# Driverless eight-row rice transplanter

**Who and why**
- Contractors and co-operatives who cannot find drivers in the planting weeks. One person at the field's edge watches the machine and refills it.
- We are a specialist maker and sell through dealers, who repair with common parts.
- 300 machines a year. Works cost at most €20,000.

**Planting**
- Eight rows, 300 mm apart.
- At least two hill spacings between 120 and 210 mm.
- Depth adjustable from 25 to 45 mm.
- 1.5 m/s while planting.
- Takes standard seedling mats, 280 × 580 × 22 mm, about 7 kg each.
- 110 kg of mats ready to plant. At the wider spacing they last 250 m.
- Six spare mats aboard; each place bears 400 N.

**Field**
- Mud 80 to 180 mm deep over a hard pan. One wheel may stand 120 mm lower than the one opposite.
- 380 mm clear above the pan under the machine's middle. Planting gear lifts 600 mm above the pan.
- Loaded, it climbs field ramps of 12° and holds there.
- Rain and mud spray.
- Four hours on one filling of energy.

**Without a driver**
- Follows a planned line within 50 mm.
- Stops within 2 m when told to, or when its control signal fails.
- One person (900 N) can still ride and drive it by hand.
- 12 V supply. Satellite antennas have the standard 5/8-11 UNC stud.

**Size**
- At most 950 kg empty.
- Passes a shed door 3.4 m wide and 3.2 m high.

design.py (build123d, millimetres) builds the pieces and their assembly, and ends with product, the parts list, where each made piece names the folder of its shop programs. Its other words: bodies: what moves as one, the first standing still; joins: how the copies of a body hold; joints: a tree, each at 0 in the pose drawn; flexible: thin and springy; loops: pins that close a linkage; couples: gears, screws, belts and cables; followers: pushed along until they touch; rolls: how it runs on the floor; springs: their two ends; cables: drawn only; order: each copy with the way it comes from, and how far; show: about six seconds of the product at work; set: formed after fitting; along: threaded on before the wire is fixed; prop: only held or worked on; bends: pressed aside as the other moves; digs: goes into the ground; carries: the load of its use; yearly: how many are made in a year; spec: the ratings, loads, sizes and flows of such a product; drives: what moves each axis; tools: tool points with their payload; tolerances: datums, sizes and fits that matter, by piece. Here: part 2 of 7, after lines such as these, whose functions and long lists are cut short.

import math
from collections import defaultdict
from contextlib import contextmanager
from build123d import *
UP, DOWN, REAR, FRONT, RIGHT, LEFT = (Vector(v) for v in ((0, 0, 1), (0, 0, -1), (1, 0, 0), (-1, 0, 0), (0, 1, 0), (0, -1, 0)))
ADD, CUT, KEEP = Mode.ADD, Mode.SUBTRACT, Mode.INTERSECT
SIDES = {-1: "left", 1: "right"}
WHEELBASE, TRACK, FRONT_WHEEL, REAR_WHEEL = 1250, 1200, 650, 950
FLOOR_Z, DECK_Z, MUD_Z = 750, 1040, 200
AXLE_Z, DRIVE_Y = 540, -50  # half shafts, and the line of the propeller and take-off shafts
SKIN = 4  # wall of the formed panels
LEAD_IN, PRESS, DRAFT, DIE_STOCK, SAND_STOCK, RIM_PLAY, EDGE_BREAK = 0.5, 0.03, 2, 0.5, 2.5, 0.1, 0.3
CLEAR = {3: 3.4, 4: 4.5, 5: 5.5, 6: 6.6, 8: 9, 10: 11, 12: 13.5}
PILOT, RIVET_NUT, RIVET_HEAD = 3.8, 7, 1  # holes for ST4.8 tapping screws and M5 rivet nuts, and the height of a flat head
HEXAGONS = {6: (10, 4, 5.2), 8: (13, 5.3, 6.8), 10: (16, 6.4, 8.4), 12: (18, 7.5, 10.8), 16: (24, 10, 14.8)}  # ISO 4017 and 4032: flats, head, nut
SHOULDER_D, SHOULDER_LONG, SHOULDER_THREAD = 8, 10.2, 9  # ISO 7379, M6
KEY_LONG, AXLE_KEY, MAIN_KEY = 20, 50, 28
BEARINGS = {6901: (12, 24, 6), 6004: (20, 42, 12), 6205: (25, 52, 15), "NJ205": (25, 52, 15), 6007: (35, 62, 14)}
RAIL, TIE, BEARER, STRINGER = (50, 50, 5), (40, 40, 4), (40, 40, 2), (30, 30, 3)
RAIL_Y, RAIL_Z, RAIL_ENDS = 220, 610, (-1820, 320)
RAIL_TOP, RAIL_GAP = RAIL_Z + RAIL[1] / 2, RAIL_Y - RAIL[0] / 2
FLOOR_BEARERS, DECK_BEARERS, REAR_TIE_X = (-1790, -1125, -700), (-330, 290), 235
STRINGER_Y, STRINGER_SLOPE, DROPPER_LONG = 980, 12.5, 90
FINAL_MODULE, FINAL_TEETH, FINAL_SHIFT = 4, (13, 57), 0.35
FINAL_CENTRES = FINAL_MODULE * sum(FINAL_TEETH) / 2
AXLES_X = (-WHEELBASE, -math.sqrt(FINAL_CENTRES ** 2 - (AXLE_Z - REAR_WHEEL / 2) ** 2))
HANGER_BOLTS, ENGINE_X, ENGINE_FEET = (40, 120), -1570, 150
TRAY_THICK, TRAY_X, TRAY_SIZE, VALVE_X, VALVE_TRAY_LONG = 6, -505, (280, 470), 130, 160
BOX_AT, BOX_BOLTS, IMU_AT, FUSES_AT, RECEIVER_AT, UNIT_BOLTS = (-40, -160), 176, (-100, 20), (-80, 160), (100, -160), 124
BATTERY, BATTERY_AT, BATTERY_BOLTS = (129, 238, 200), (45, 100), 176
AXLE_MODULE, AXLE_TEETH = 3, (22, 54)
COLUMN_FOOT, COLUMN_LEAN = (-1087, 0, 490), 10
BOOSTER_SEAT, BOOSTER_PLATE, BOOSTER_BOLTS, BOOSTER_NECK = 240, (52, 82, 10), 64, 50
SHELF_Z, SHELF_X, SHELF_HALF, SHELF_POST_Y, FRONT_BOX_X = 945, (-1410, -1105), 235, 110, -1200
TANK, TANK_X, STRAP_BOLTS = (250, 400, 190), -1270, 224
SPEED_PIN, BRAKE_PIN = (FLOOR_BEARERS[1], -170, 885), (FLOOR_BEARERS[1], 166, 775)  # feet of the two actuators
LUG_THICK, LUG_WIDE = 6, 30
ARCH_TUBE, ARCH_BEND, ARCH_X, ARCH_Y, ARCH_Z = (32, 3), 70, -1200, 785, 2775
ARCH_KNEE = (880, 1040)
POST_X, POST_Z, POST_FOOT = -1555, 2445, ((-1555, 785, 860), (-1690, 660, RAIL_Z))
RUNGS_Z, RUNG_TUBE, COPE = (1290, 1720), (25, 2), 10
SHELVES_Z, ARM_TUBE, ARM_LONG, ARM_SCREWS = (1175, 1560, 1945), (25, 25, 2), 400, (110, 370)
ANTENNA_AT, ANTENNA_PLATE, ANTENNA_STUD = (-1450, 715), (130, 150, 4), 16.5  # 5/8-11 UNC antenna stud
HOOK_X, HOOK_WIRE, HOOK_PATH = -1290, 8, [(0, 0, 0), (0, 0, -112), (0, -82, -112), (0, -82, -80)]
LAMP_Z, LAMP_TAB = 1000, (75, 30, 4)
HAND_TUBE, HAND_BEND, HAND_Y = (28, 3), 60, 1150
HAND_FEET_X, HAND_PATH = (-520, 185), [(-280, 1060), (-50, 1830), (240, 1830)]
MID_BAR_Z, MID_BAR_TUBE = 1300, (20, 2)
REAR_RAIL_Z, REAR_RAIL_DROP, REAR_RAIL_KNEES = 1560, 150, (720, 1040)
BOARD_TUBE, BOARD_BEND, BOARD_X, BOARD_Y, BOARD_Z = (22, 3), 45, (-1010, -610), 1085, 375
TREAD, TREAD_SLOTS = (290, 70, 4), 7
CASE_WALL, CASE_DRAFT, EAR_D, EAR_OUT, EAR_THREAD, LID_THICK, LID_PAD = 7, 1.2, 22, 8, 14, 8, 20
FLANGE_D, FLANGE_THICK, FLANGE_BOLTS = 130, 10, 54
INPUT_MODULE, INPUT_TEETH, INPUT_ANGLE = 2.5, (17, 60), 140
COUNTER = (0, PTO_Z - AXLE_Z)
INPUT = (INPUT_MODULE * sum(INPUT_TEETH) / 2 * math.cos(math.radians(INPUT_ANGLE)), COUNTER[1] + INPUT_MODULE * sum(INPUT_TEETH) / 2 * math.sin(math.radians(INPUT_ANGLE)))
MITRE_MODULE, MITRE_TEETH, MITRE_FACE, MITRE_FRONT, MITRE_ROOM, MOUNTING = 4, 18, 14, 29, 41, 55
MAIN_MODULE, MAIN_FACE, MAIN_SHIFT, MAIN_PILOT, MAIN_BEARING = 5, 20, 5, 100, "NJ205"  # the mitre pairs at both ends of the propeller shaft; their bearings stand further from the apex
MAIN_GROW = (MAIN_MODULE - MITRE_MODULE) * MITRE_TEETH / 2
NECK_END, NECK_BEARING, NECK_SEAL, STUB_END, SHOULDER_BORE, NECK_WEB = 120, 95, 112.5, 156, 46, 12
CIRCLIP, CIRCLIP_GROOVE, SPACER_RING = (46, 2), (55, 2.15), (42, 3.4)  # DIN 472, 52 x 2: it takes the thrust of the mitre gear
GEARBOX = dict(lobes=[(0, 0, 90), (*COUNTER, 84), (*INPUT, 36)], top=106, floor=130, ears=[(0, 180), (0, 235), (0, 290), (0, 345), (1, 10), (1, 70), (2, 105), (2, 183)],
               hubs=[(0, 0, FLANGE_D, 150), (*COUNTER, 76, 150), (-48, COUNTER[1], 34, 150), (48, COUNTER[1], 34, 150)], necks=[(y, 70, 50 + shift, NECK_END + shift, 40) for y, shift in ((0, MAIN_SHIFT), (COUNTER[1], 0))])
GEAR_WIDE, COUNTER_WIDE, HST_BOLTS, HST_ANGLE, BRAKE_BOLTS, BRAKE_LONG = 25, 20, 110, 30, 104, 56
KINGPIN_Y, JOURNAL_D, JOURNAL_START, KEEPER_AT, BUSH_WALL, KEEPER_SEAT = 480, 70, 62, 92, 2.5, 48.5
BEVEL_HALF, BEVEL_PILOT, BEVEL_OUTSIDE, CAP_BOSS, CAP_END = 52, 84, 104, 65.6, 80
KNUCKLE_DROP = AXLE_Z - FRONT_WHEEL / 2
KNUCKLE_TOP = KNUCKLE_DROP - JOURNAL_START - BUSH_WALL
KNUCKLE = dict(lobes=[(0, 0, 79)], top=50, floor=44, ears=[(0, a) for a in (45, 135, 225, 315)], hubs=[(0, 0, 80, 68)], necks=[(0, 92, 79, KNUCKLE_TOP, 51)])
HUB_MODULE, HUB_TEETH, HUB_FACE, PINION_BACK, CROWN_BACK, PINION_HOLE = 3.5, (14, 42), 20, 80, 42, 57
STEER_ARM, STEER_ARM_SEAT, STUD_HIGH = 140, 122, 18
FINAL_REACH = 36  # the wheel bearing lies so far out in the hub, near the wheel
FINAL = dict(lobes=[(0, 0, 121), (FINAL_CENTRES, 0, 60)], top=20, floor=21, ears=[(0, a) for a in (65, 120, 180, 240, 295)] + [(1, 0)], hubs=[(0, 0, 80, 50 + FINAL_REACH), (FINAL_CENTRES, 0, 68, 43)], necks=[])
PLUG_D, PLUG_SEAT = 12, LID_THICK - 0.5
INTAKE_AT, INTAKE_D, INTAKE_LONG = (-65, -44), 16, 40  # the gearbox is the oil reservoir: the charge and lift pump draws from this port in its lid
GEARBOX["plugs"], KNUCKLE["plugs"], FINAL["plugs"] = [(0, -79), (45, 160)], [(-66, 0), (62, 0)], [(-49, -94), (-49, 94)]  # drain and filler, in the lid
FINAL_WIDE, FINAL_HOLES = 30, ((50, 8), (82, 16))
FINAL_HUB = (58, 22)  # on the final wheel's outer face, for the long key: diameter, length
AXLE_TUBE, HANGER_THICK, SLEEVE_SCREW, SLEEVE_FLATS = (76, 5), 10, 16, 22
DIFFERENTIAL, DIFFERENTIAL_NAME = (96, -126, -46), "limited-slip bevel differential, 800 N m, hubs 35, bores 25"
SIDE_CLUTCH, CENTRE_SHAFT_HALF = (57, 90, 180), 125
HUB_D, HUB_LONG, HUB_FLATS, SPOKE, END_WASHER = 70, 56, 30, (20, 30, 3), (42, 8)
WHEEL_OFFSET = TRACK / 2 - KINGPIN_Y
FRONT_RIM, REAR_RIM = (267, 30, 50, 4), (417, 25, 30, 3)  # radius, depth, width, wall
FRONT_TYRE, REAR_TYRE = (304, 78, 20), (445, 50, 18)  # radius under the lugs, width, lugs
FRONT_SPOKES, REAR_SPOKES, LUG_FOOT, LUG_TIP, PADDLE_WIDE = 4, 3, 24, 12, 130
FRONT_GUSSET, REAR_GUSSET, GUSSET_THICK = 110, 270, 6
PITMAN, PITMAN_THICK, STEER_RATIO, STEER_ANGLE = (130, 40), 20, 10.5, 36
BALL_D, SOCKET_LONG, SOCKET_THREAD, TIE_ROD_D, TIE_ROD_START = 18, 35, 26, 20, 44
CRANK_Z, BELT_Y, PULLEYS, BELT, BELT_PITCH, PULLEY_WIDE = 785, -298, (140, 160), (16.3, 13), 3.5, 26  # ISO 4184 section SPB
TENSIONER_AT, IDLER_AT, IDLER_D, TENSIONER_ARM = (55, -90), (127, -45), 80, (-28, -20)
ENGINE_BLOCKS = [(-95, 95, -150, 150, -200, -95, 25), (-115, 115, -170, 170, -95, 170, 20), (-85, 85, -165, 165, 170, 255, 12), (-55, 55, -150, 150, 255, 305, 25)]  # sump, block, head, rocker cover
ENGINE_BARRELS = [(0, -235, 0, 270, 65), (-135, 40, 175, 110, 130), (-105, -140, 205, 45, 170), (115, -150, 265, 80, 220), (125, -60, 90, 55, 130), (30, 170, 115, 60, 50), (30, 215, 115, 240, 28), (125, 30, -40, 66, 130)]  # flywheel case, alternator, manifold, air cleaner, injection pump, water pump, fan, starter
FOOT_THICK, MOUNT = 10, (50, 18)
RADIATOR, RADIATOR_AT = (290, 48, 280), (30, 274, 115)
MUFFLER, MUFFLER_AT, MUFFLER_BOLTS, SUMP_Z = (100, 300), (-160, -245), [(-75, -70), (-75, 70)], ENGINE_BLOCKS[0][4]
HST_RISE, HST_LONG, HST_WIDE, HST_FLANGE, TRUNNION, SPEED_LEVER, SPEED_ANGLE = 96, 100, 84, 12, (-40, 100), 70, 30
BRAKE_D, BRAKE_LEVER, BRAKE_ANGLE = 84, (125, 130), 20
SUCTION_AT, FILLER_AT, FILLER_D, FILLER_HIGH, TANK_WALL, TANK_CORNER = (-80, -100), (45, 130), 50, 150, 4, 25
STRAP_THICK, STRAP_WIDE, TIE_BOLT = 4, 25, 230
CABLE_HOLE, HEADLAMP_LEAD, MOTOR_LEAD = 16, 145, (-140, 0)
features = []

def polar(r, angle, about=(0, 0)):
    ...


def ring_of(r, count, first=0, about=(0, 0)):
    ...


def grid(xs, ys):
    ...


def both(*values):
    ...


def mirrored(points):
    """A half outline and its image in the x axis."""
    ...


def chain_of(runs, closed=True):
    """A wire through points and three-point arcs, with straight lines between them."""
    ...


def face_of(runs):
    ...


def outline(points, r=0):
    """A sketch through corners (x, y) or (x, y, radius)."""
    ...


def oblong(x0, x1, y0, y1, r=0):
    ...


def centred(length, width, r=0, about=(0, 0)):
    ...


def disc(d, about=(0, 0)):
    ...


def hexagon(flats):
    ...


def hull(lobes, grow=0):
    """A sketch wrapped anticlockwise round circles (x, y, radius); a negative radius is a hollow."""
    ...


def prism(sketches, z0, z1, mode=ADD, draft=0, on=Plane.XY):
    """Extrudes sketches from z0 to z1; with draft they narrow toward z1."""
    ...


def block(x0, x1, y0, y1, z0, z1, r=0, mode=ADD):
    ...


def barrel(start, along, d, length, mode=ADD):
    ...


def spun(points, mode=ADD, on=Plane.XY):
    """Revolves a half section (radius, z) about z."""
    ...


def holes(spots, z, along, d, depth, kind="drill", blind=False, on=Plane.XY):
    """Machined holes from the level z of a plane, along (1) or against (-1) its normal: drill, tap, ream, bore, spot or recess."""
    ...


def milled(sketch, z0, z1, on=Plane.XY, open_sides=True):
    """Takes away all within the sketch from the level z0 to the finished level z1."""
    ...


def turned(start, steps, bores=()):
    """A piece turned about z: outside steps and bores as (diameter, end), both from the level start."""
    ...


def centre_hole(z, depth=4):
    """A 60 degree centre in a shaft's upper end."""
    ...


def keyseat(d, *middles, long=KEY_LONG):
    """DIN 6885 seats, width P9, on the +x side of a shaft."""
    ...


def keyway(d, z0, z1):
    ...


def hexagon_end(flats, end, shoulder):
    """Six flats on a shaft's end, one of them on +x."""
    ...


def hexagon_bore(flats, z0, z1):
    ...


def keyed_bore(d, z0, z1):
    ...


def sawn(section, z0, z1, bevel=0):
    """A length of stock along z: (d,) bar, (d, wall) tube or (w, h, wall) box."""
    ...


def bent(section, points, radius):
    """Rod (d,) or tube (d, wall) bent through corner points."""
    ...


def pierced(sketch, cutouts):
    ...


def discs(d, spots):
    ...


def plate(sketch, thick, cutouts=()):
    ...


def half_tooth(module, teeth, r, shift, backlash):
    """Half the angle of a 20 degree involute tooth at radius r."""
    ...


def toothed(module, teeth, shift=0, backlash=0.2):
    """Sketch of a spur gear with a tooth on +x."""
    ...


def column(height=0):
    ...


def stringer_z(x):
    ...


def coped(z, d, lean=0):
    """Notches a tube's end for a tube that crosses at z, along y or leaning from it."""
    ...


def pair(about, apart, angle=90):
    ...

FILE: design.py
def make_booster_bracket():
    rear, half, thick = BOOSTER_PLATE
    front = (FLOOR_BEARERS[1] + BEARER[0] / 2 - column(BOOSTER_SEAT - thick).position.X) / math.cos(math.radians(COLUMN_LEAN))
    with BuildPart() as bracket:
        plate(outline(mirrored([(front, -half), (rear, -half, 30)])), thick, [disc(BOOSTER_NECK + 1)])
        holes(grid([0], both(BOOSTER_BOLTS)), thick, -1, 10, thick, "tap")
    return bracket.part


def make_shelf_post():
    with BuildPart() as post:
        sawn(STRINGER, 0, SHELF_Z - FLOOR_Z + SKIN)
    return post.part


def make_tank_shelf():
    with BuildPart() as shelf:
        plate(oblong(SHELF_X[0] - TANK_X, SHELF_X[1] - TANK_X, -SHELF_HALF, SHELF_HALF, 10), TRAY_THICK, discs(CLEAR[6], grid([0], both(STRAP_BOLTS))))
        holes(pair((FRONT_BOX_X - TANK_X, 0), UNIT_BOLTS), TRAY_THICK, -1, 5, TRAY_THICK, "tap")
    return shelf.part


def make_actuator_post():
    heights = [pin[2] - FLOOR_Z + SKIN for pin in (SPEED_PIN, BRAKE_PIN)]
    with BuildPart() as post:
        plate(outline([(-LUG_WIDE / 2, 0), (LUG_WIDE / 2, 0), (LUG_WIDE / 2, max(heights) + 12, 10), (-LUG_WIDE / 2, max(heights) + 12, 10)]), LUG_THICK)
        holes(grid([0], heights), LUG_THICK, -1, 6, LUG_THICK, "tap")
    return post.part


# Arch, racks and rails

def make_arch():
    kick = FLOOR_BEARERS[1] - ARCH_X
    leg = [(kick, FLOOR_Z - SKIN), (kick, ARCH_KNEE[0]), (0, ARCH_KNEE[1]), (0, ARCH_Z)]
    with BuildPart() as arch:
        bent(ARCH_TUBE, [(x, s * ARCH_Y, z - ARCH_Z) for s in SIDES for x, z in leg[::-s]], ARCH_BEND)
    return arch.part


def rack_post(side):
    path = [(ARCH_X - ARCH_TUBE[0] / 2, ARCH_Y, POST_Z), (POST_X, ARCH_Y, POST_Z), *POST_FOOT, (POST_FOOT[1][0], RAIL_Y + RAIL[0] / 2, RAIL_Z)]
    with BuildPart() as post:
        bent(ARCH_TUBE, [(x - POST_X, side * (y - ARCH_Y), z - POST_Z) for x, y, z in path], ARCH_BEND)
    return post.part


def make_rack_post_left():
    return rack_post(-1)


def make_rack_post_right():
    return rack_post(1)


def make_rack_rung():
    with BuildPart() as rung:
        sawn(RUNG_TUBE, COPE + 1, ARCH_X - POST_X - COPE - 1)
        for z in (0, ARCH_X - POST_X):
            coped(z, ARCH_TUBE[0])
    return rung.part


def make_tray_arm():
    with BuildPart() as arm:
        sawn(ARM_TUBE, COPE + 1, ARM_LONG)
        coped(0, ARCH_TUBE[0])
        holes(grid(ARM_SCREWS, [0]), ARM_TUBE[1] / 2, -1, PILOT, ARM_TUBE[2], on=Plane.ZX)
    return arm.part


def make_antenna_plate():
    long, wide, thick = ANTENNA_PLATE
    with BuildPart() as bracket:
        plate(centred(long, wide, 15, (0, 12)), thick, [disc(ANTENNA_STUD)])
    return bracket.part


def make_lamp_tab():
    long, wide, thick = LAMP_TAB
    with BuildPart() as tab:
        sketch = outline(mirrored([(-6, -wide / 2), (long, -wide / 2, 12)])) - disc(ARCH_TUBE[0], (-ARCH_TUBE[0] / 2, 0))
        plate(sketch.face(), thick, [disc(CLEAR[8], (long - wide / 2, 0))])
    return tab.part


def make_wheel_hook():
    with BuildPart() as hook:
        bent((HOOK_WIRE,), HOOK_PATH, 1.5 * HOOK_WIRE)
    return hook.part


def hand_path():
    return [(HAND_FEET_X[0], stringer_z(HAND_FEET_X[0])), *HAND_PATH, (HAND_FEET_X[1], stringer_z(HAND_FEET_X[1]))]


def hand_leg(first, z):
    """Where a leg of the handrail passes the height z, and how far it leans back."""
    (x0, z0), (x1, z1) = hand_path()[first:first + 2]
    return x0 + (x1 - x0) * (z - z0) / (z1 - z0), math.degrees(math.atan((x1 - x0) / (z1 - z0)))


def handrail(side):
    stub, path = side * (STRINGER_Y + STRINGER[0] / 2 - HAND_Y), [(x, 0, z - DECK_Z) for x, z in hand_path()]
    with BuildPart() as rail:
        bent(HAND_TUBE, [(path[0][0], stub, path[0][2]), *path, (path[-1][0], stub, path[-1][2])], HAND_BEND)
    return rail.part


def make_handrail_left():
    return handrail(-1)


def make_handrail_right():
    return handrail(1)


def make_handrail_bar():
    ends = [hand_leg(first, MID_BAR_Z) for first in (1, 3)]
    with BuildPart() as bar:
        sawn(MID_BAR_TUBE, ends[0][0] + COPE, ends[1][0] - COPE)
        for x, lean in ends:
            coped(x, HAND_TUBE[0], lean)
    return bar.part


def make_rear_rail():
    half = [(HAND_Y - HAND_TUBE[0] / 2, 0), (REAR_RAIL_KNEES[1], 0), (REAR_RAIL_KNEES[0], -REAR_RAIL_DROP)]
    with BuildPart() as rail:
        bent(HAND_TUBE, [(0, s * y, z) for s in SIDES for y, z in half[::-s]], HAND_BEND)
    return rail.part


def boarding_hoop(side):
    stub = side * (STRINGER_Y + STRINGER[0] / 2 - BOARD_Y)
    legs = [[(x - BOARD_X[0], y, z - BOARD_Z) for y, z in ((stub, stringer_z(x)), (0, stringer_z(x)), (0, BOARD_Z))] for x in BOARD_X]
    with BuildPart() as hoop:
        bent(BOARD_TUBE, legs[0] + legs[1][::-1], BOARD_BEND)
    return hoop.part


def make_boarding_hoop_left():
    return boarding_hoop(-1)


def make_boarding_hoop_right():
    return boarding_hoop(1)


def make_tread():
    long, wide, thick = TREAD
    with BuildPart() as tread:
        plate(centred(long, wide, 12), thick, [centred(12, wide - 24, 5, ((k + 1) * long / (TREAD_SLOTS + 1) - long / 2, 0)) for k in range(TREAD_SLOTS)])
    return tread.part


# Cases

def ears_of(case):
    return [polar(case["lobes"][k][2] + EAR_OUT, angle, case["lobes"][k]) for k, angle in case["ears"]]


def cones(spots, d, z0, z1, mode=ADD, draft=CASE_DRAFT):
    """Round bosses that are d across at z1."""
    for spot in spots:
        prism(disc(d + 2 * abs(z1 - z0) * math.tan(math.radians(draft)), spot), z0, z1, mode, draft)


def neck(y, d, start, end, mode=ADD):
    """A boss along x on the parting, its end coned for draft."""
    spun([(0, start), (d / 2, start), (d / 2, end), (0, end + d / 50)], mode, Plane((0, y, 0), x_dir=RIGHT, z_dir=REAR))


def case_skin(case):
    top = case["top"] + SAND_STOCK
    with BuildPart() as skin:
        for end in (top, -case["floor"] - CASE_WALL):
            prism(hull(case["lobes"], CASE_WALL), 0, end, draft=CASE_DRAFT)
        fillet(skin.edges().group_by(Axis.Z)[0], CASE_WALL + 3)
        cones(ears_of(case), EAR_D, 0, top)
        prism(discs(EAR_D + 2 * top * math.tan(math.radians(CASE_DRAFT)), ears_of(case)), 0, -CASE_WALL, draft=30)
        for x, y, d, end in case["hubs"]:
            cones([(x, y)], d, -case["floor"], -end - SAND_STOCK * (case is GEARBOX), draft=3)
        for y, d, start, end, _ in case["necks"]:
            neck(y, d, start - 20, end + SAND_STOCK)
    return skin.part


def case_core(case, prints=20):
    with BuildPart() as core:
        for end in (case["top"] + SAND_STOCK + prints, -case["floor"]):
            prism(hull(case["lobes"]), 0, end, draft=CASE_DRAFT)
        fillet(core.edges().group_by(Axis.Z)[0], 3)
        if case is GEARBOX:  # a web ties the necks to each other and to the wall
            for end in both(NECK_WEB / 2):
                prism(oblong(case["necks"][0][2] + 1, NECK_END, -case["lobes"][0][2], COUNTER[1]), 0, end, CUT, DRAFT)
        for y, d, start, end, cored in case["necks"]:
            if start < case["lobes"][0][2]:
                neck(y, d, start, end, CUT)
            neck(y, cored, start - 20, end + SAND_STOCK + prints)
        for x, y, d, end in case["hubs"][:1]:
            cones([(x, y)], SHOULDER_BORE - 2, 1 - case["floor"], -end - SAND_STOCK - prints)
        if case is FINAL:  # the wheel's deep bearing seat and the pinion's blind one
            cones([(0, 0)], BEARINGS[6007][1] - 2 * SAND_STOCK, 1 - case["floor"], SAND_STOCK - case["floor"] - FINAL_REACH - BEARINGS[6007][2])
            cones([(FINAL_CENTRES, 0)], SHOULDER_BORE - 2 * SAND_STOCK, 1 - case["floor"], SAND_STOCK - case["floor"] - BEARINGS[6205][2], draft=10)
    return core.part


def face_rim(case):
    milled(hull(case["lobes"], EAR_D + 4), case["top"] + 2 * SAND_STOCK, case["top"])
    holes(ears_of(case), case["top"], -1, 8, EAR_THREAD, "tap", blind=True)
    for y, d, _, end, _ in case["necks"]:
        milled(disc(d + 4, (y, 0)), end + 2 * SAND_STOCK, end, Plane.YZ)


def bore_neck(y, shift):
    on = Plane.YZ.offset(shift)
    holes([(y, 0)], NECK_END, -1, SHOULDER_BORE, NECK_END - MITRE_FRONT - 4, "spot", on=on)
    holes([(y, 0)], NECK_END, -1, BEARINGS[6205][1], NECK_END - MOUNTING, "bore", blind=True, on=on)
    holes([(y, 0)], NECK_BEARING + BEARINGS[6205][2] + CIRCLIP_GROOVE[1], -1, *CIRCLIP_GROOVE, "recess", on=on)


def flange_bolts(about=(0, 0), grow=0):
    return ring_of(FLANGE_BOLTS + grow, 4, 45, about)


def lid_casting(case, pads):
    """pads: (x, y, diameter)."""
    with BuildPart() as lid:
        prism(hull(case["lobes"], CASE_WALL), -SAND_STOCK, LID_THICK, draft=DRAFT)
        cones(ears_of(case), EAR_D + 1, -SAND_STOCK, LID_THICK, draft=DRAFT)
        for x, y, d in pads:
            cones([(x, y)], d, -SAND_STOCK, LID_PAD + SAND_STOCK, draft=DRAFT)
    return lid.part


def face_lid(case, pads):
    add(lid_casting(case, pads))
    milled(hull(case["lobes"], EAR_D + 12), -2 * SAND_STOCK, 0)
    holes(ears_of(case), 0, 1, CLEAR[8], LID_THICK)
    milled(hull(case["lobes"], EAR_D + 12), LID_PAD + 2 * SAND_STOCK, LID_PAD)
    holes(case["plugs"], LID_THICK, -1, PLUG_D + 8, LID_THICK - PLUG_SEAT, "spot", blind=True)
    holes(case["plugs"], PLUG_SEAT, -1, PLUG_D, PLUG_SEAT, "tap")
    for ear in ears_of(case):
        if any(math.dist(ear, pad[:2]) < (pad[2] + EAR_D) / 2 for pad in pads):
            holes([ear], LID_PAD, -1, EAR_D - 2, LID_PAD - LID_THICK, "spot", blind=True)


def make_gearbox_case():
    end = GEARBOX["hubs"][0][3]
    deep = end - GEARBOX["floor"]
    with BuildPart() as case:
        add(case_skin(GEARBOX))
        add(case_core(GEARBOX), mode=CUT)
        face_rim(GEARBOX)
        milled(hull([(*p, FLANGE_D / 2 + 3) for p in ((0, 0), COUNTER)]), -end - 2 * SAND_STOCK, -end)
        for spot, size, shift in (((0, 0), 6007, MAIN_SHIFT), (COUNTER, 6205, 0)):
            holes([spot], -end, 1, BEARINGS[size][1] - 6, deep, "spot")
            holes([spot], -end, 1, *BEARINGS[size][1:], "bore", blind=True)
            bore_neck(spot[1], shift)
        holes(flange_bolts(), -end, 1, 10, deep, "tap")
        holes(pair(COUNTER, BRAKE_BOLTS, 0), -end, 1, 8, deep, "tap")
    return case.part


def gearbox_pads():
    return [(0, 0, FLANGE_D), (*COUNTER, 68), (*INPUT, 74), *[(x, y, 26) for x, y in pair(INPUT, HST_BOLTS, HST_ANGLE)]]


def gearbox_lid_casting():
    return lid_casting(GEARBOX, gearbox_pads())


def make_gearbox_lid():
    with BuildPart() as lid:
        face_lid(GEARBOX, gearbox_pads())
        holes([(0, 0)], LID_PAD, -1, BEARINGS[6007][1] - 6, LID_PAD, "spot")
        holes([(0, 0)], LID_PAD, -1, *BEARINGS[6007][1:], "bore", blind=True)
        holes([INPUT], LID_PAD, -1, BEARINGS[6205][1], LID_PAD, "bore")
        holes([COUNTER], 0, 1, *BEARINGS[6205][1:], "bore", blind=True)
        holes([COUNTER], 0, 1, SHOULDER_BORE, BEARINGS[6205][2] + 1, "spot", blind=True)
        holes(flange_bolts() + pair(INPUT, HST_BOLTS, HST_ANGLE), LID_PAD, -1, 10, LID_PAD, "tap")
        holes([INTAKE_AT], LID_THICK, -1, INTAKE_D + 8, LID_THICK - PLUG_SEAT, "spot", blind=True)
        holes([INTAKE_AT], PLUG_SEAT, -1, INTAKE_D, PLUG_SEAT, "tap")
    return lid.part


def bevel_pilot(grow):
    return MAIN_PILOT if grow else BEVEL_PILOT


def bevel_case_skin(grow=0, shift=0):
    r, collar, start = MITRE_ROOM + grow + 6, BEVEL_PILOT / 2 + grow, JOURNAL_START + shift
    with BuildPart() as skin:
        for end in both(BEVEL_HALF + shift + SAND_STOCK):
            cones([(0, 0)], BEVEL_OUTSIDE + 2 * grow, 0, end)
            cones(flange_bolts(grow=grow), EAR_D, 0, end)
        spun([(0, 0), (r, 0), (r, 42 + grow), (collar, 52 + grow), (collar, start + 2), (JOURNAL_D / 2 + SAND_STOCK, start + 3), (0, start + 3)], on=Plane.YZ)
        neck(0, JOURNAL_D + 2 * SAND_STOCK, 0, NECK_END + shift + SAND_STOCK)
    return skin.part


def bevel_case_core(grow=0, shift=0, prints=20):
    room = MITRE_ROOM + grow
    with BuildPart() as core:
        for end in both(BEVEL_HALF + shift + prints):
            prism(disc(bevel_pilot(grow) - 2 * SAND_STOCK), 0, end, draft=CASE_DRAFT)
        spun([(0, 0), (room - 6, 0), (room, 14), (room, 36 + grow), (room - 8, 45 + grow), (0, 46 + grow)], on=Plane.YZ)
        neck(0, SHOULDER_BORE - 2 * SAND_STOCK, 0, NECK_END + shift + prints)
    return core.part


def bore_bevel_case(grow=0, shift=0):
    half, end = BEVEL_HALF + shift, NECK_END + shift
    add(bevel_case_skin(grow, shift))
    add(bevel_case_core(grow, shift), mode=CUT)
    for s in SIDES:
        milled(disc(FLANGE_D + 2 * grow + 6), s * (half + 2 * SAND_STOCK), s * half)
        holes([(0, 0)], s * half, -s, bevel_pilot(grow), half, "bore")
        holes(flange_bolts(grow=grow), s * half, -s, 10, 18, "tap", blind=True)
    milled(disc(BEVEL_PILOT), end + 2 * SAND_STOCK, end, Plane.YZ)
    bore_neck(0, shift)


def make_bevel_case():
    r, groove = JOURNAL_D / 2, CLEAR[10] / 2 - 0.3
    with BuildPart() as case:
        bore_bevel_case()
        spun([(r, JOURNAL_START), (r, KEEPER_AT - groove), (r - 3, KEEPER_AT - groove), (r - 3, KEEPER_AT + groove), (r, KEEPER_AT + groove), (r, NECK_END - 1), (r - 1, NECK_END),
              (BEVEL_HALF, NECK_END), (BEVEL_HALF, JOURNAL_START)], CUT, Plane.YZ)  # the journal, with the keeper's groove
    return case.part


def make_rear_axle_case():
    with BuildPart() as case:
        bore_bevel_case(MAIN_GROW, MAIN_SHIFT)
    return case.part


def make_bearing_cap(grow=0):
    with BuildPart() as cap:
        turned(BEVEL_HALF - 4, [(bevel_pilot(grow) - 0.06, BEVEL_HALF), (FLANGE_D + 2 * grow, BEVEL_HALF + FLANGE_THICK), (CAP_BOSS, CAP_END)], [(BEARINGS[6205][1], MOUNTING + BEARINGS[6205][2]), (40, CAP_END)])
        holes(flange_bolts(grow=grow), BEVEL_HALF + FLANGE_THICK, -1, CLEAR[10], FLANGE_THICK)
    return cap.part


def make_rear_axle_cap():
    return make_bearing_cap(MAIN_GROW)


def make_case_cover():
    with BuildPart() as cover:
        plate(centred(BEVEL_OUTSIDE, BEVEL_OUTSIDE, 14), TRAY_THICK, discs(CLEAR[10], flange_bolts()))
    return cover.part


def knuckle_skin():
    with BuildPart() as skin:
        add(case_skin(KNUCKLE))
        for end in both(14):  # the steering arm
            prism(outline([(STEER_ARM_SEAT + SAND_STOCK, 0), (STEER_ARM_SEAT + SAND_STOCK, STEER_ARM + 14, 3), (STEER_ARM_SEAT - 18, STEER_ARM + 14, 6), (STEER_ARM_SEAT - 26, 0)]), 0, end, draft=DRAFT)
        cones([(KNUCKLE_DROP - KEEPER_AT, 0)], EAR_D + 2, 0, KEEPER_SEAT + SAND_STOCK)
    return skin.part


def knuckle(hand):
    with BuildPart() as case:
        add(handed(knuckle_skin(), hand))
        add(case_core(KNUCKLE), mode=CUT)
        face_rim(KNUCKLE)
        end = KNUCKLE["hubs"][0][3]
        holes([(0, 0)], -KNUCKLE["floor"], -1, BEARINGS[6205][1], end - KNUCKLE["floor"], "bore")
        holes([(0, 0)], -KNUCKLE["floor"], -1, BEARINGS[6007][1], CROWN_BACK + BEARINGS[6007][2] - KNUCKLE["floor"], "bore", blind=True)
        holes([(0, 0)], KNUCKLE_TOP, -1, PINION_HOLE, KNUCKLE_TOP - 72, "spot", on=Plane.YZ)
        holes([(0, 0)], KNUCKLE_TOP, -1, BEARINGS[6007][1], KNUCKLE_TOP - PINION_BACK, "bore", blind=True, on=Plane.YZ)
        holes([(0, 0)], KNUCKLE_TOP, -1, JOURNAL_D + 2 * BUSH_WALL, KNUCKLE_TOP - PINION_BACK - BEARINGS[6007][2], "bore", blind=True, on=Plane.YZ)
        milled(centred(40, 52, 11, (hand * STEER_ARM, 0)), STEER_ARM_SEAT + 2 * SAND_STOCK, STEER_ARM_SEAT, Plane.YZ, open_sides=False)
        holes([(hand * STEER_ARM, 0)], STEER_ARM_SEAT, -1, 12, 20, "tap", on=Plane.YZ)
        holes([(KNUCKLE_DROP - KEEPER_AT, 0)], KEEPER_SEAT + SAND_STOCK, -1, EAR_D + 6, SAND_STOCK, "spot", blind=True)
        holes([(KNUCKLE_DROP - KEEPER_AT, 0)], KEEPER_SEAT, -1, 10, 12, "tap")
    return case.part


def handed(shape, hand):
    return shape if hand > 0 else shape.mirror(Plane.XZ)


def make_knuckle_left():
    return knuckle(1)


def make_knuckle_right():
    return knuckle(-1)


def knuckle_lid_casting():
    return lid_casting(KNUCKLE, [(0, 0, 68)])


def make_knuckle_lid():
    with BuildPart() as lid:
        face_lid(KNUCKLE, [(0, 0, 68)])
        holes([(0, 0)], 0, 1, SHOULDER_BORE, BEARINGS[6205][2] + 1, "spot", blind=True)
        holes([(0, 0)], 0, 1, *BEARINGS[6205][1:], "bore", blind=True)
    return lid.part


def make_final_case():
    floor, wide = FINAL["floor"], BEARINGS[6205][2]
    with BuildPart() as case:
        add(case_skin(FINAL))
        add(case_core(FINAL), mode=CUT)
        face_rim(FINAL)
        holes([(0, 0)], -floor, -1, BEARINGS[6205][1], FINAL["hubs"][0][3] - floor, "bore")
        holes([(0, 0)], -floor, -1, BEARINGS[6007][1] + 1, FINAL_REACH, "spot", blind=True)
        holes([(0, 0)], -floor, -1, BEARINGS[6007][1], FINAL_REACH + BEARINGS[6007][2], "bore", blind=True)
        holes([(FINAL_CENTRES, 0)], -floor, -1, SHOULDER_BORE, wide + 1, "spot", blind=True)
        holes([(FINAL_CENTRES, 0)], -floor, -1, BEARINGS[6205][1], wide, "bore", blind=True)
    return case.part


def final_pads():
    return [(0, 0, 68), (FINAL_CENTRES, 0, FLANGE_D)]


def final_lid_casting():
    return lid_casting(FINAL, final_pads())


def make_final_lid():
    with BuildPart() as lid:
        face_lid(FINAL, final_pads())
        holes([(0, 0)], 0, 1, SHOULDER_BORE, BEARINGS[6205][2] + 1, "spot", blind=True)
        holes([(FINAL_CENTRES, 0)], 0, 1, SHOULDER_BORE, LID_PAD, "spot")
        holes([(0, 0), (FINAL_CENTRES, 0)], 0, 1, *BEARINGS[6205][1:], "bore", blind=True)
        holes(flange_bolts((FINAL_CENTRES, 0)), LID_PAD, -1, 10, LID_PAD, "tap")
    return lid.part


def make_oil_plug():
    with BuildPart() as plug:
        prism(disc(PLUG_D), -PLUG_SEAT, 0)
        prism(disc(PLUG_D + 6), 0, 2)
        prism(hexagon(HEXAGONS[8][0]), 2, 7)
    return plug.part


def make_suction_nipple():
    with BuildPart() as nipple:
        prism(disc(INTAKE_D), -PLUG_SEAT, INTAKE_LONG)
        prism(disc(INTAKE_D + 6), 0, 2)
        prism(hexagon(HEXAGONS[12][0]), 2, 16)
        prism(disc(INTAKE_D - 5), -PLUG_SEAT, INTAKE_LONG, CUT)
    return nipple.part


def make_axle_flange():
    with BuildPart() as ring:
        plate(disc(FLANGE_D), FLANGE_THICK, [disc(SIDE_CLUTCH[0] + 1), *discs(CLEAR[10], flange_bolts())])
    return ring.part


def make_axle_hanger():
    rise = RAIL_Z - AXLE_Z
    with BuildPart() as hanger:
        plate(hull([(0, 0, AXLE_TUBE[0] / 2 + 14), (HANGER_BOLTS[-1], rise, 20), (-HANGER_BOLTS[-1], rise, 20)]), HANGER_THICK, [disc(AXLE_TUBE[0] + 0.4), *discs(CLEAR[12], grid(both(*HANGER_BOLTS), [rise]))])
    return hanger.part


def tube_span(front, side):
    """From and to how far from the middle an axle tube runs."""
    if front:
        return (GEARBOX["hubs"][0][3] if side > 0 else GEARBOX["top"] + LID_PAD) + side * DRIVE_Y + FLANGE_THICK, KINGPIN_Y - BEVEL_HALF - FLANGE_THICK
    return side * DRIVE_Y + BEVEL_HALF + MAIN_SHIFT + FLANGE_THICK, KINGPIN_Y - FINAL["top"] - LID_PAD - FLANGE_THICK


def axle_tube(front, side):
    start, end = tube_span(front, side)
    with BuildPart() as tube:
        sawn(AXLE_TUBE, 0, end - start)
    return tube.part


def make_front_tube_left():
    return axle_tube(True, -1)


def make_front_tube_right():
    return axle_tube(True, 1)


def make_rear_tube_left():
    return axle_tube(False, -1)


def make_rear_tube_right():
    return axle_tube(False, 1)


# Gears

def spur(module, teeth, wide, bore, shift=0, hub=None):
    start, steps = (-hub[1], [(hub[0], 0)]) if hub else (0, [])
    prism(toothed(module, teeth, shift), 0, wide)
    if hub:
        prism(disc(hub[0]), start, 0)
    keyed_bore(bore - PRESS, start, wide)
    for z, way in ((start, 1), (wide, -1)):
        spun([(0, z), (bore / 2 + LEAD_IN, z), (bore / 2 - LEAD_IN, z + 2 * way * LEAD_IN), (0, z + 2 * way * LEAD_IN)], CUT)
    features.append(dict(kind="turned", start=start, steps=[*steps, (module * (teeth + 2 + 2 * shift), wide)], bores=[(bore - PRESS, wide)], sharp=True))
    features.append(dict(kind="teeth", module=module, teeth=teeth, shift=shift, span=(0, wide)))


def make_input_pinion():
    with BuildPart() as gear:
        spur(INPUT_MODULE, INPUT_TEETH[0], GEAR_WIDE, 20)
    return gear.part


def make_counter_wheel():
    with BuildPart() as gear:
        spur(INPUT_MODULE, INPUT_TEETH[1], COUNTER_WIDE, 25)
    return gear.part


def make_counter_pinion():
    with BuildPart() as gear:
        spur(AXLE_MODULE, AXLE_TEETH[0], GEAR_WIDE + 3, 25)
    return gear.part


def make_axle_wheel():
    with BuildPart() as gear:
        spur(AXLE_MODULE, AXLE_TEETH[1], GEAR_WIDE, 35)
    return gear.part


def make_final_pinion():
    with BuildPart() as gear:
        spur(FINAL_MODULE, FINAL_TEETH[0], FINAL_WIDE, 25, FINAL_SHIFT)
    return gear.part


def make_final_wheel():
    with BuildPart() as gear:
        spur(FINAL_MODULE, FINAL_TEETH[1], FINAL_WIDE, 35, -FINAL_SHIFT, FINAL_HUB)
        holes([p for r, count in FINAL_HOLES for p in ring_of(r, count, 180 / count)], FINAL_WIDE, -1, 24, FINAL_WIDE)
    return gear.part


def bevel(module, teeth, mate, face, front, hub, bore):
    """A straight bevel gear with its apex at the origin and a tooth on +x; hub: the half section behind the teeth."""
    cone, pitch = math.atan2(teeth, mate), module * teeth / 2
    far, back = pitch / math.sin(cone), pitch / math.cos(cone)
    heel = lambda h: Vector(pitch + h * math.cos(cone), 0, far * math.cos(cone) - h * math.sin(cone))
    gap = lambda h: (back + h) * math.radians(180 * math.cos(cone) / teeth - half_tooth(module, 2 * back / module, back + h, 0, 0.5))
    toe, low, high = 1 - face / far, heel(-1.6 * module), heel(0.9 * module)
    flank = [(heel(h * module), gap(h * module)) for h in (-1.25, 0, 1.1)]
    section = lambda f: chain_of([[(p + RIGHT * (s * g)) * f for p, g in flank[::s]] for s in SIDES])
    cutter = Solid.make_loft([section(toe - 0.05), section(1.05)], ruled=True)
    with BuildPart() as gear:
        spun([(0, front), (low.X * toe - 1, front), (low.X * toe, low.Z * toe), (high.X * toe, high.Z * toe), (high.X, high.Z), (low.X, low.Z), *hub, (0, hub[-1][1])])
        add([cutter.rotate(Axis.Z, (k + 0.5) * 360 / teeth) for k in range(teeth)], mode=CUT)
        keyed_bore(bore, 0, hub[-1][1])
    return gear.part


def make_mitre_gear(bore):
    hub = bore / 2 + 8
    return bevel(MITRE_MODULE, MITRE_TEETH, MITRE_TEETH, MITRE_FACE, MITRE_FRONT, [(hub, 43), (hub, MOUNTING - 1), (hub - 4, MOUNTING - 1), (hub - 4, MOUNTING)], bore - PRESS)


def make_main_mitre_gear(bore, back):
    hub = bore / 2 + 8
    return bevel(MAIN_MODULE, MITRE_TEETH, MITRE_TEETH, MAIN_FACE, MITRE_FRONT, [(hub, 52), (hub, back - 1), (hub - 4, back - 1), (hub - 4, back)], bore - PRESS)


def make_kingpin_pinion():
    return bevel(HUB_MODULE, *HUB_TEETH, HUB_FACE, 56, [(19, PINION_BACK), (17.5, PINION_BACK), (17.5, PINION_BACK + BEARINGS[6007][2])], 20.04)


def make_crown_wheel():
    return bevel(HUB_MODULE, *HUB_TEETH[::-1], HUB_FACE, 20, [(30, 34), (30, CROWN_BACK - 1), (21.5, CROWN_BACK - 1), (21.5, CROWN_BACK)], 35 - PRESS)


def axle_key_at():
    """One key runs through the axle's mitre gear and its spur wheel."""
    return (MITRE_FRONT + MOUNTING + GEAR_WIDE) / 2


def make_differential():
    d, start, end = DIFFERENTIAL
    right, left = -GEARBOX["hubs"][0][3], GEARBOX["top"] + LID_PAD
    with BuildPart() as cage:
        spun([(0, right), (17.5, right), (17.5, right + BEARINGS[6007][2]), (21, right + BEARINGS[6007][2]), (21, start), (d / 2, start, 20), (d / 2, end, 20), (15, end), (15, MITRE_FRONT - 3), (19, MITRE_FRONT - 3), (19, MITRE_FRONT), (17.5, MITRE_FRONT), (17.5, left), (0, left)])
        keyseat(35, axle_key_at(), long=AXLE_KEY)
        keyed_bore(25.04, right, right + 45)
        keyed_bore(25.04, left - 45, left)
    return cage.part


def make_side_clutch():
    d, start, end = SIDE_CLUTCH
    with BuildPart() as clutch:
        spun([(0, start), (22, start), (22, start + 15), (d / 2, start + 15), (d / 2, end - 15), (22, end - 15), (22, end), (0, end)])
        keyed_bore(25.04, start, CENTRE_SHAFT_HALF)
        keyed_bore(25.04, start + end - CENTRE_SHAFT_HALF, end)
    return clutch.part


# Shafts

def make_countershaft():
    seat = -GEARBOX["hubs"][0][3]
    with BuildPart() as shaft:
        turned(seat - 36, [(25, seat + BEARINGS[6205][2]), (30, MITRE_FRONT), (25, GEARBOX["top"] + BEARINGS[6205][2])])
        centre_hole(GEARBOX["top"] + BEARINGS[6205][2])
        keyseat(25, seat - 20, *counter_keys())
    return shaft.part


def counter_keys():
    return (MITRE_FRONT + MOUNTING) / 2, MOUNTING + 14, MOUNTING + GEAR_WIDE + 3 + COUNTER_WIDE / 2


def stub_shaft(end_d, flats=0, start=MITRE_FRONT, key=KEY_LONG):
    with BuildPart() as shaft:
        turned(start, [(25, MOUNTING + BEARINGS[6205][2]), (30, NECK_BEARING), *([(25, NECK_END)] if end_d < 25 else []), (end_d, STUB_END)])
        keyseat(25, (start + MOUNTING) / 2, long=key)
        if flats:
            hexagon_end(flats, STUB_END, NECK_END + 0.5)
        else:
            keyseat(end_d, STUB_END - 15)
    return shaft.part


def make_stub_shaft():
    return stub_shaft(25)


def make_propeller_stub():
    return stub_shaft(25, SLEEVE_FLATS, MITRE_FRONT - MAIN_SHIFT, MAIN_KEY)


def make_kingpin_shaft():
    return stub_shaft(20)


def half_shaft_end(side):
    return KINGPIN_Y - tube_span(True, side)[0] + FLANGE_THICK + 44.9


def half_shaft(side):
    with BuildPart() as shaft:
        turned(MITRE_FRONT, [(25, half_shaft_end(side))])
        keyseat(25, (MITRE_FRONT + MOUNTING) / 2, half_shaft_end(side) - 15)
    return shaft.part


def make_half_shaft_left():
    return half_shaft(-1)


def make_half_shaft_right():
    return half_shaft(1)

def side_shaft_end(side):
    return KINGPIN_Y - side * DRIVE_Y - (sum(SIDE_CLUTCH[1:]) - CENTRE_SHAFT_HALF) - 0.5


def side_shaft(side):
    with BuildPart() as shaft:
        turned(-FINAL["floor"] - BEARINGS[6205][2] - 0.8, [(25, side_shaft_end(side))])
        keyseat(25, 0, side_shaft_end(side) - 15)
    return shaft.part


def make_side_shaft_left():
    return side_shaft(-1)


def make_side_shaft_right():
    return side_shaft(1)


def make_centre_shaft():
    with BuildPart() as shaft:
        turned(-CENTRE_SHAFT_HALF, [(25, -MOUNTING - MAIN_SHIFT), (30, MITRE_FRONT), (25, CENTRE_SHAFT_HALF)])
        centre_hole(CENTRE_SHAFT_HALF)
        keyseat(25, (MITRE_FRONT + MOUNTING + MAIN_SHIFT) / 2, long=MAIN_KEY)
        keyseat(25, *both(CENTRE_SHAFT_HALF - 15))
    return shaft.part


def wheel_shaft(gear_end, top, key=KEY_LONG):
    """The gear sits against the collar, which runs from gear_end to the lid."""
    end = -WHEEL_OFFSET - HUB_LONG / 2 + 1
    with BuildPart() as shaft:
        turned(end, [(35, gear_end), (40, top - 1), (32, top), (25, top + BEARINGS[6205][2])])
        keyseat(35, gear_end - key / 2 - 1, long=key)
        hexagon_end(HUB_FLATS, end, HUB_LONG / 2 - WHEEL_OFFSET)
        holes([(0, 0)], end, 1, 12, 24, "tap", blind=True)
    return shaft.part


def make_front_wheel_shaft():
    return wheel_shaft(-20, KNUCKLE["top"])


def make_rear_wheel_shaft():
    return wheel_shaft(FINAL_WIDE / 2, FINAL["top"], AXLE_KEY)


def make_circlip():
    (bore, thick), d = CIRCLIP, CIRCLIP_GROOVE[0]
    with BuildPart() as clip:
        prism(pierced(disc(d), [disc(bore), *discs(2.5, [polar((d + bore) / 4 - 0.5, a) for a in both(24)])]), 0, thick)
        block(0, d, -7, 7, 0, thick, mode=CUT)
    return clip.part


def spacer_ring(long):
    with BuildPart() as ring:
        sawn(SPACER_RING, 0, long)
    return ring.part


def make_axle_spacer():
    return spacer_ring(GEARBOX["top"] + LID_PAD - BEARINGS[6007][2] - MOUNTING - GEAR_WIDE)


def make_final_spacer():
    return spacer_ring(FINAL["floor"] + FINAL_REACH - FINAL_WIDE / 2 - FINAL_HUB[1])


def make_journal_bush():
    r = JOURNAL_D / 2
    with BuildPart() as bush:
        spun([(r + 0.04, 0), (BEVEL_PILOT / 2, 0), (BEVEL_PILOT / 2, BUSH_WALL), (r + BUSH_WALL, BUSH_WALL), (r + BUSH_WALL, NECK_END - JOURNAL_START), (r + 0.04, NECK_END - JOURNAL_START)])
        barrel((0, 0, KEEPER_AT - JOURNAL_START), REAR, CLEAR[10], JOURNAL_D, CUT)
    return bush.part


def make_shaft_sleeve():
    with BuildPart() as sleeve:
        turned(0, [(42, 45), (33.8, 55)], [(SLEEVE_FLATS - LEAD_IN, 55)])
        hexagon_bore(SLEEVE_FLATS, 0, 55)
        holes([(0, SLEEVE_SCREW)], -21, 1, 8, 10.5, "tap", on=Plane.YZ)
    return sleeve.part


def propeller_span():
    return AXLES_X[0] + NECK_END + MAIN_SHIFT + 0.5, AXLES_X[1] - NECK_END - MAIN_SHIFT - 0.5


def make_propeller_tube():
    start, end = propeller_span()
    with BuildPart() as tube:
        sawn((40, 3), 45, end - start - 45)
    return tube.part


# Wheels

def make_wheel_hub():
    with BuildPart() as hub:
        turned(-HUB_LONG / 2, [(HUB_D, HUB_LONG / 2)], [(HUB_FLATS - LEAD_IN, HUB_LONG / 2)])
        hexagon_bore(HUB_FLATS, -HUB_LONG / 2, HUB_LONG / 2)
    return hub.part


def make_end_washer():
    with BuildPart() as washer:
        plate(disc(END_WASHER[0]), END_WASHER[1], [disc(13)])
    return washer.part


def rim_section(rim, by=0):
    r, deep, wide, wall = rim
    return [(r + a * (deep / 2 - by), b * (wide / 2 - by), 2 * wall - by) for a, b in ((-1, -1), (1, -1), (1, 1), (-1, 1))]


def wheel_rim(rim):
    with BuildPart() as hoop:
        spun(rim_section(rim))
        spun(rim_section(rim, rim[3]), CUT)
    return hoop.part


def make_front_rim():
    return wheel_rim(FRONT_RIM)


def make_rear_rim():
    return wheel_rim(REAR_RIM)


def wheel_spoke(rim):
    with BuildPart() as spoke:
        sawn(SPOKE, HUB_D / 2, math.sqrt((rim[0] - rim[1] / 2) ** 2 - SPOKE[0] ** 2 / 4))
    return spoke.part


def make_front_spoke():
    return wheel_spoke(FRONT_RIM)


def make_rear_spoke():
    return wheel_spoke(REAR_RIM)


def make_front_gusset():
    with BuildPart() as gusset:
        plate(disc(2 * FRONT_GUSSET), GUSSET_THICK, [disc(HUB_D + 0.4)])
    return gusset.part


def make_rear_gusset():
    star = [p for a in range(0, 360, 360 // REAR_SPOKES) for p in ((*polar(REAR_GUSSET, a - 3), 5), (*polar(REAR_GUSSET, a + 3), 5), (*polar(REAR_GUSSET / 3, a + 180 / REAR_SPOKES), 150))]
    with BuildPart() as gusset:
        plate(outline(star), GUSSET_THICK, [disc(HUB_D + 0.4)])
    return gusset.part


def rim_room(rim):
    with BuildPart() as room:
        spun(rim_section(rim))
    return room.part


def tyre(rim, size, outside, paddles=0):
    r, wide, lugs = size
    inner = rim[0] - rim[1] / 2 + 2 * rim[3] + 1
    crest = math.sqrt(outside ** 2 - LUG_TIP ** 2) / 2
    lug = lambda root: face_of([((root, -LUG_FOOT / 2),), ((r, -LUG_FOOT / 2),), ((crest, -LUG_TIP / 2), (outside / 2, 0), (crest, LUG_TIP / 2)), ((r, LUG_FOOT / 2),), ((root, LUG_FOOT / 2),)])
    with BuildPart() as rubber:
        spun([(inner, 3 - wide / 2, 3), (r, -wide / 2, 10), (r, wide / 2, 10), (inner, wide / 2 - 3, 3)])
        prism([Rot(0, 0, 360 * k / lugs) * lug(r - 12) for k in range(lugs)], -wide / 2, wide / 2)
        if paddles:
            prism([Rot(0, 0, 360 * k / paddles) * oblong(inner + 4, r + 16, -6, 6, 3) for k in range(paddles)], -PADDLE_WIDE / 2, PADDLE_WIDE / 2)
        spun(rim_section(rim), CUT)
    return rubber.part


def make_front_tyre():
    return tyre(FRONT_RIM, FRONT_TYRE, FRONT_WHEEL)


def make_rear_tyre():
    return tyre(REAR_RIM, REAR_TYRE, REAR_WHEEL, 6)


# Steering linkage

def make_pitman_arm():
    reach, half = PITMAN
    with BuildPart() as arm:
        plate(hull([(0, 0, 30), (reach, -half, 18), (reach, half, 18)]), PITMAN_THICK)
        holes([(0, 0)], PITMAN_THICK, -1, HUB_FLATS - LEAD_IN, PITMAN_THICK, "bore")
        holes(grid([reach], both(half)), PITMAN_THICK, -1, 12, PITMAN_THICK, "tap")
        hexagon_bore(HUB_FLATS, 0, PITMAN_THICK)
    return arm.part


def tie_rod_ends(side):
    return (column() * Pos(PITMAN[0], side * PITMAN[1])).position, Vector(STEER_ARM - WHEELBASE, side * KINGPIN_Y, FRONT_WHEEL / 2 + STEER_ARM_SEAT + STUD_HIGH)


def make_tie_rod():
    inner, outer = tie_rod_ends(1)
    end = (outer - inner).length - TIE_ROD_START
    with BuildPart() as rod:
        turned(TIE_ROD_START, [(TIE_ROD_D, end)])
        holes([(0, 0)], TIE_ROD_START, 1, 12, SOCKET_THREAD - 3, "tap", blind=True)
        holes([(0, 0)], end, -1, 12, SOCKET_THREAD - 3, "tap", blind=True)
    return rod.part


def make_rod_end_socket():
    with BuildPart() as socket:
        spun([(0, -5), (BALL_D - 4, -5), (BALL_D - 4, BALL_D - 5, 6), (0, BALL_D - 5)])
        barrel((0, 0, 0), REAR, BALL_D - 2, SOCKET_LONG)
        barrel((0, 0, 0), REAR, 12, SOCKET_LONG + SOCKET_THREAD)
        Sphere(BALL_D / 2 + 0.05, mode=CUT)
        spun([(0, 0), (BALL_D, -BALL_D / 2), (0, -BALL_D / 2)], CUT)
    return socket.part


def make_rod_end_stud():
    with BuildPart() as stud:
        Sphere(BALL_D / 2)
        barrel((0, 0, 0), DOWN, 10, STUD_HIGH)
        prism(hexagon(HEXAGONS[10][0]), -STUD_HIGH, 4 - STUD_HIGH)
        barrel((0, 0, -STUD_HIGH), DOWN, 12, 16)
    return stud.part


# Engine bay

def make_engine():
    foot = RAIL_TOP + MOUNT[1] - CRANK_Z
    with BuildPart() as engine:
        for sizes in ENGINE_BLOCKS:
            block(*sizes)
        for x, y, z, d, long in ENGINE_BARRELS:
            barrel((x, y, z), RIGHT, d, long)
        for s in SIDES:
            prism(centred(44, 2 * RAIL_Y + 44, 12, (s * ENGINE_FEET, 0)), foot, foot + FOOT_THICK)
            prism([centred(70, 16, 0, (s * (ENGINE_FEET - 25), y)) for y in both(120)], foot + FOOT_THICK, foot + 70)
        barrel((-140, -110, 205), DOWN, 36, 205 - MUFFLER_AT[1] - MUFFLER[0] / 2 - 10)  # exhaust pipe
        holes(grid(both(ENGINE_FEET), both(RAIL_Y)), foot, 1, CLEAR[10], FOOT_THICK)
        holes([(0, 0)], 235, -1, 30.1, 60, on=Plane.XZ)
        holes([TENSIONER_AT], 235, -1, 10, 22, on=Plane.XZ)
        holes(MUFFLER_BOLTS, SUMP_Z, 1, 8, 20)
        holes([(RADIATOR_AT[0] + x, -70) for x in both(55)], -170, 1, 8, 20, on=Plane.XZ)
    return engine.part


def pulley_stub(inner):
    """A shaft end for a pulley: z = 0 is the belt's middle."""
    with BuildPart() as shaft:
        spun([(0, inner), (15, inner), (15, -PULLEY_WIDE / 2), (12.5, -PULLEY_WIDE / 2), (12.5, PULLEY_WIDE / 2), (0, PULLEY_WIDE / 2)])
        keyseat(25, 0)
    return shaft.part


def make_crankshaft():
    return pulley_stub(BELT_Y + 176)


def make_engine_mount():
    with BuildPart() as mount:
        prism(pierced(disc(MOUNT[0]), [disc(CLEAR[10])]), 0, MOUNT[1])
    return mount.part


def make_radiator():
    (wide, thick, high), (_, y, z) = RADIATOR, RADIATOR_AT
    with BuildPart() as radiator:
        block(-wide / 2, wide / 2, 4 - thick / 2, thick / 2 - 4, -high / 2, high / 2)
        prism([oblong(x, x + 5, thick / 2 - 8, thick) for x in range(-130, 130, 15)], 30 - high / 2, high / 2 - 30, CUT)  # core
        for s in SIDES:
            block(-wide / 2, wide / 2, -thick / 2, thick / 2, s * (high / 2 - 28), s * high / 2, 10)  # tanks
        barrel((60, 0, high / 2), UP, 40, 18)
        prism(outline([(170 - y, -85 - z), (176 - y, -85 - z), (176 - y, -50 - z), (0, -50 - z), (0, -high / 2), (-10, -high / 2), (-10, -44 - z), (170 - y, -44 - z)]), -70, 70, on=Plane.YZ)
        holes(grid(both(55), [-70 - z]), y - 170, -1, CLEAR[8], 6, on=Plane.XZ)
    return radiator.part


def make_muffler():
    (d, long), (x, z) = MUFFLER, MUFFLER_AT
    with BuildPart() as muffler:
        spun([(0, -long / 2), (d / 2, -long / 2, 12), (d / 2, long / 2, 12), (0, long / 2)], on=Plane.XZ)
        barrel((-140 - x, -110, 0), UP, 36, d / 2 + 10)
        barrel((0, 0, -15), RIGHT, 30, long / 2 + 70)
        prism(pierced(oblong(0, -60 - x, -85, 85), discs(CLEAR[8], seen_from((x, 0), MUFFLER_BOLTS))), SUMP_Z - z - 6, SUMP_Z - z)
    return muffler.part


def belt_section(r):
    wide, high = BELT
    narrow = wide / 2 - high * math.tan(math.radians(20))
    return [(r + BELT_PITCH, -wide / 2), (r + BELT_PITCH - high, -narrow), (r + BELT_PITCH - high, narrow), (r + BELT_PITCH, wide / 2)]


def pulley(pitch):
    rim, deep = pitch / 2 + BELT_PITCH, BELT[1] + 4
    floor = BELT[0] / 2 - deep * math.tan(math.radians(20))
    with BuildPart() as wheel:
        turned(-PULLEY_WIDE / 2, [(2 * rim, PULLEY_WIDE / 2)], [(25 - PRESS, PULLEY_WIDE / 2)])
        spun([(rim, -BELT[0] / 2), (rim - deep, -floor), (rim - deep, floor), (rim, BELT[0] / 2)], CUT)
        features.append(dict(kind="vee", rim=rim, deep=deep, top=BELT[0] / 2, floor=floor))
        keyway(25, -PULLEY_WIDE / 2, PULLEY_WIDE / 2)
    return wheel.part


def make_engine_pulley():
    return pulley(PULLEYS[0])


def make_pump_pulley():
    return pulley(PULLEYS[1])


def belt_ends():
    return Vector(ENGINE_X, BELT_Y, CRANK_Z), Vector(INPUT[0] - WHEELBASE, BELT_Y, AXLE_Z + INPUT[1] + HST_RISE)


def make_drive_belt():
    start, end = belt_ends()
    path = hull([(0, 0, PULLEYS[0] / 2), (*IDLER_AT, -IDLER_D / 2 - BELT_PITCH), (end.X - start.X, end.Z - start.Z, PULLEYS[1] / 2)]).outer_wire()
    with BuildPart() as belt:
        sweep(Plane(path @ 0, x_dir=(path % 0).cross(UP), z_dir=path % 0) * outline(belt_section(0)), path)
    return belt.part


def make_tensioner():
    with BuildPart() as arm:
        prism(disc(50, TENSIONER_AT), BELT_Y - ENGINE_BARRELS[0][1], TENSIONER_ARM[0])
        prism(hull([(*TENSIONER_AT, 24), (*IDLER_AT, 15)]), *TENSIONER_ARM)
        spun([(0, TENSIONER_ARM[1]), (13, TENSIONER_ARM[1]), (13, -6.1), (8.5, -6.1), (8.5, 6.1), (13, 6.1), (13, 10), (0, 10)], on=Plane((*IDLER_AT, 0)))
        prism(disc(CLEAR[10], TENSIONER_AT), BELT_Y, 0, CUT)
    return arm.part


def make_tensioner_idler():
    r, half = IDLER_D / 2, PULLEY_WIDE / 2
    with BuildPart() as idler:
        spun(mirrored([(8.55, -6), (22, -6), (22, -2), (r - 3, -2), (r - 3, -half), (r, -half)]))
    return idler.part


def make_hydrostat():
    with BuildPart() as case:
        prism(hull([(0, 0, HST_WIDE / 2), (0, HST_RISE, HST_WIDE / 2 + 6), (*TRUNNION, 22)]), 0, HST_LONG)
        fillet(case.edges().group_by(Axis.Z)[-1], 8)
        prism(hull([(x, y, 14) for x, y in pair((0, 0), HST_BOLTS, HST_ANGLE)]), 0, HST_FLANGE)
        prism(discs(26, pair((0, 0), HST_BOLTS, HST_ANGLE)), HST_FLANGE, HST_LONG, CUT)
        prism(disc(BEARINGS[6205][1] - 0.06), -8, 0)
        holes(pair((0, 0), HST_BOLTS, HST_ANGLE), 0, 1, CLEAR[10], HST_FLANGE)
        holes([(0, 0)], -8, 1, 25.1, 48)
        holes([(0, HST_RISE)], HST_LONG, -1, 30.1, 40)
        holes([TRUNNION], 0, 1, 16.1, 30)
    return case.part


def make_hydrostat_input():
    return pulley_stub(BELT_Y - DRIVE_Y + GEARBOX["top"] + LID_PAD + HST_LONG - 39)


def make_hydrostat_output():
    with BuildPart() as shaft:
        spun([(0, 0), (10, 0), (10, GEAR_WIDE), (12.5, GEAR_WIDE), (12.5, 84), (0, 84)])
        keyseat(20, GEAR_WIDE / 2)
    return shaft.part


def unit_lever(reach):
    """A lever on its spindle, which points to -z."""
    with BuildPart() as lever:
        prism(pierced(hull([(0, 0, 14), (reach, 0, 9)]), [disc(6, (reach, 0))]), -5, 0)
        prism(pierced(disc(16, (reach, 0)), [disc(6, (reach, 0))]), -SHOULDER_THREAD - 1, -5)
        prism(disc(16), -30, 0)
    return lever.part


def make_trunnion_lever():
    return unit_lever(SPEED_LEVER)


def make_brake():
    with BuildPart() as housing:
        spun([(8.05, BRAKE_LONG), (BRAKE_D / 2, BRAKE_LONG, 8), (BRAKE_D / 2, 0), (23, 0), (23, 4), (36, 4), (36, 38), (8.05, 38)])
        prism([hull([(s * (BRAKE_BOLTS / 2 - 2), 0, 11), (s * BRAKE_BOLTS / 2, 0, 10)]) for s in SIDES], 0, 10)
        holes(pair((0, 0), BRAKE_BOLTS, 0), 0, 1, CLEAR[8], 10)
    return housing.part


def make_brake_discs():
    with BuildPart() as pack:
        prism(disc(44), 0.1, 37.9)
        for z in (8, 16, 24):
            prism(disc(71.8), z, z + 4)
        keyed_bore(25.04, 0, 38)
    return pack.part


def make_brake_lever():
    return unit_lever(BRAKE_LEVER[0])


def tank_skin(wall=0):
    long, wide, high = TANK
    with BuildPart() as tank:
        block(wall - long / 2, long / 2 - wall, wall - wide / 2, wide / 2 - wall, wall, high - wall)
        fillet(tank.edges(), TANK_CORNER - wall)
        spun([(0, high / 2), (FILLER_D / 2 - wall, high / 2), (FILLER_D / 2 - wall, high + FILLER_HIGH - wall, 7 - wall), (0, high + FILLER_HIGH - wall)], on=Plane((*FILLER_AT, 0)))
    return tank.part


def make_fuel_tank():
    with BuildPart() as tank:
        add(tank_skin())
        add(tank_skin(TANK_WALL), mode=CUT)
        holes([FILLER_AT], TANK[2] + FILLER_HIGH, -1, FILLER_D - 16, TANK_WALL, "spot")
        holes([SUCTION_AT], TANK[2], -1, CABLE_HOLE, TANK_WALL)
    return tank.part


def make_fuel_cap():
    r = FILLER_D / 2
    with BuildPart() as cap:
        spun([(0, 0), (r - 0.7, 0), (r - 0.7, -14), (r + 0.5, -16), (r + 5, -16), (r + 5, 6, 4), (0, 6)])
    return cap.part


def strap(half):
    with BuildPart() as bar:
        plate(centred(2 * half + STRAP_WIDE, STRAP_WIDE, 8), STRAP_THICK, discs(CLEAR[6], grid(both(half), [0])))
    return bar.part


def make_tank_strap():
    return strap(STRAP_BOLTS)


def make_battery_strap():
    return strap(BATTERY_BOLTS / 2)


def make_tie_bolt():
    with BuildPart() as rod:
        prism(disc(6), -TIE_BOLT, 0)
    return rod.part


def make_battery():
    wide, long, high = BATTERY
    with BuildPart() as battery:
        prism(centred(wide - 4, long - 4, 6), 0, high - 25)
        prism(centred(wide, long, 8), high - 25, high)
        prism(discs(17, grid([-35], both(90))), high, high + 22, draft=3)
    return battery.part
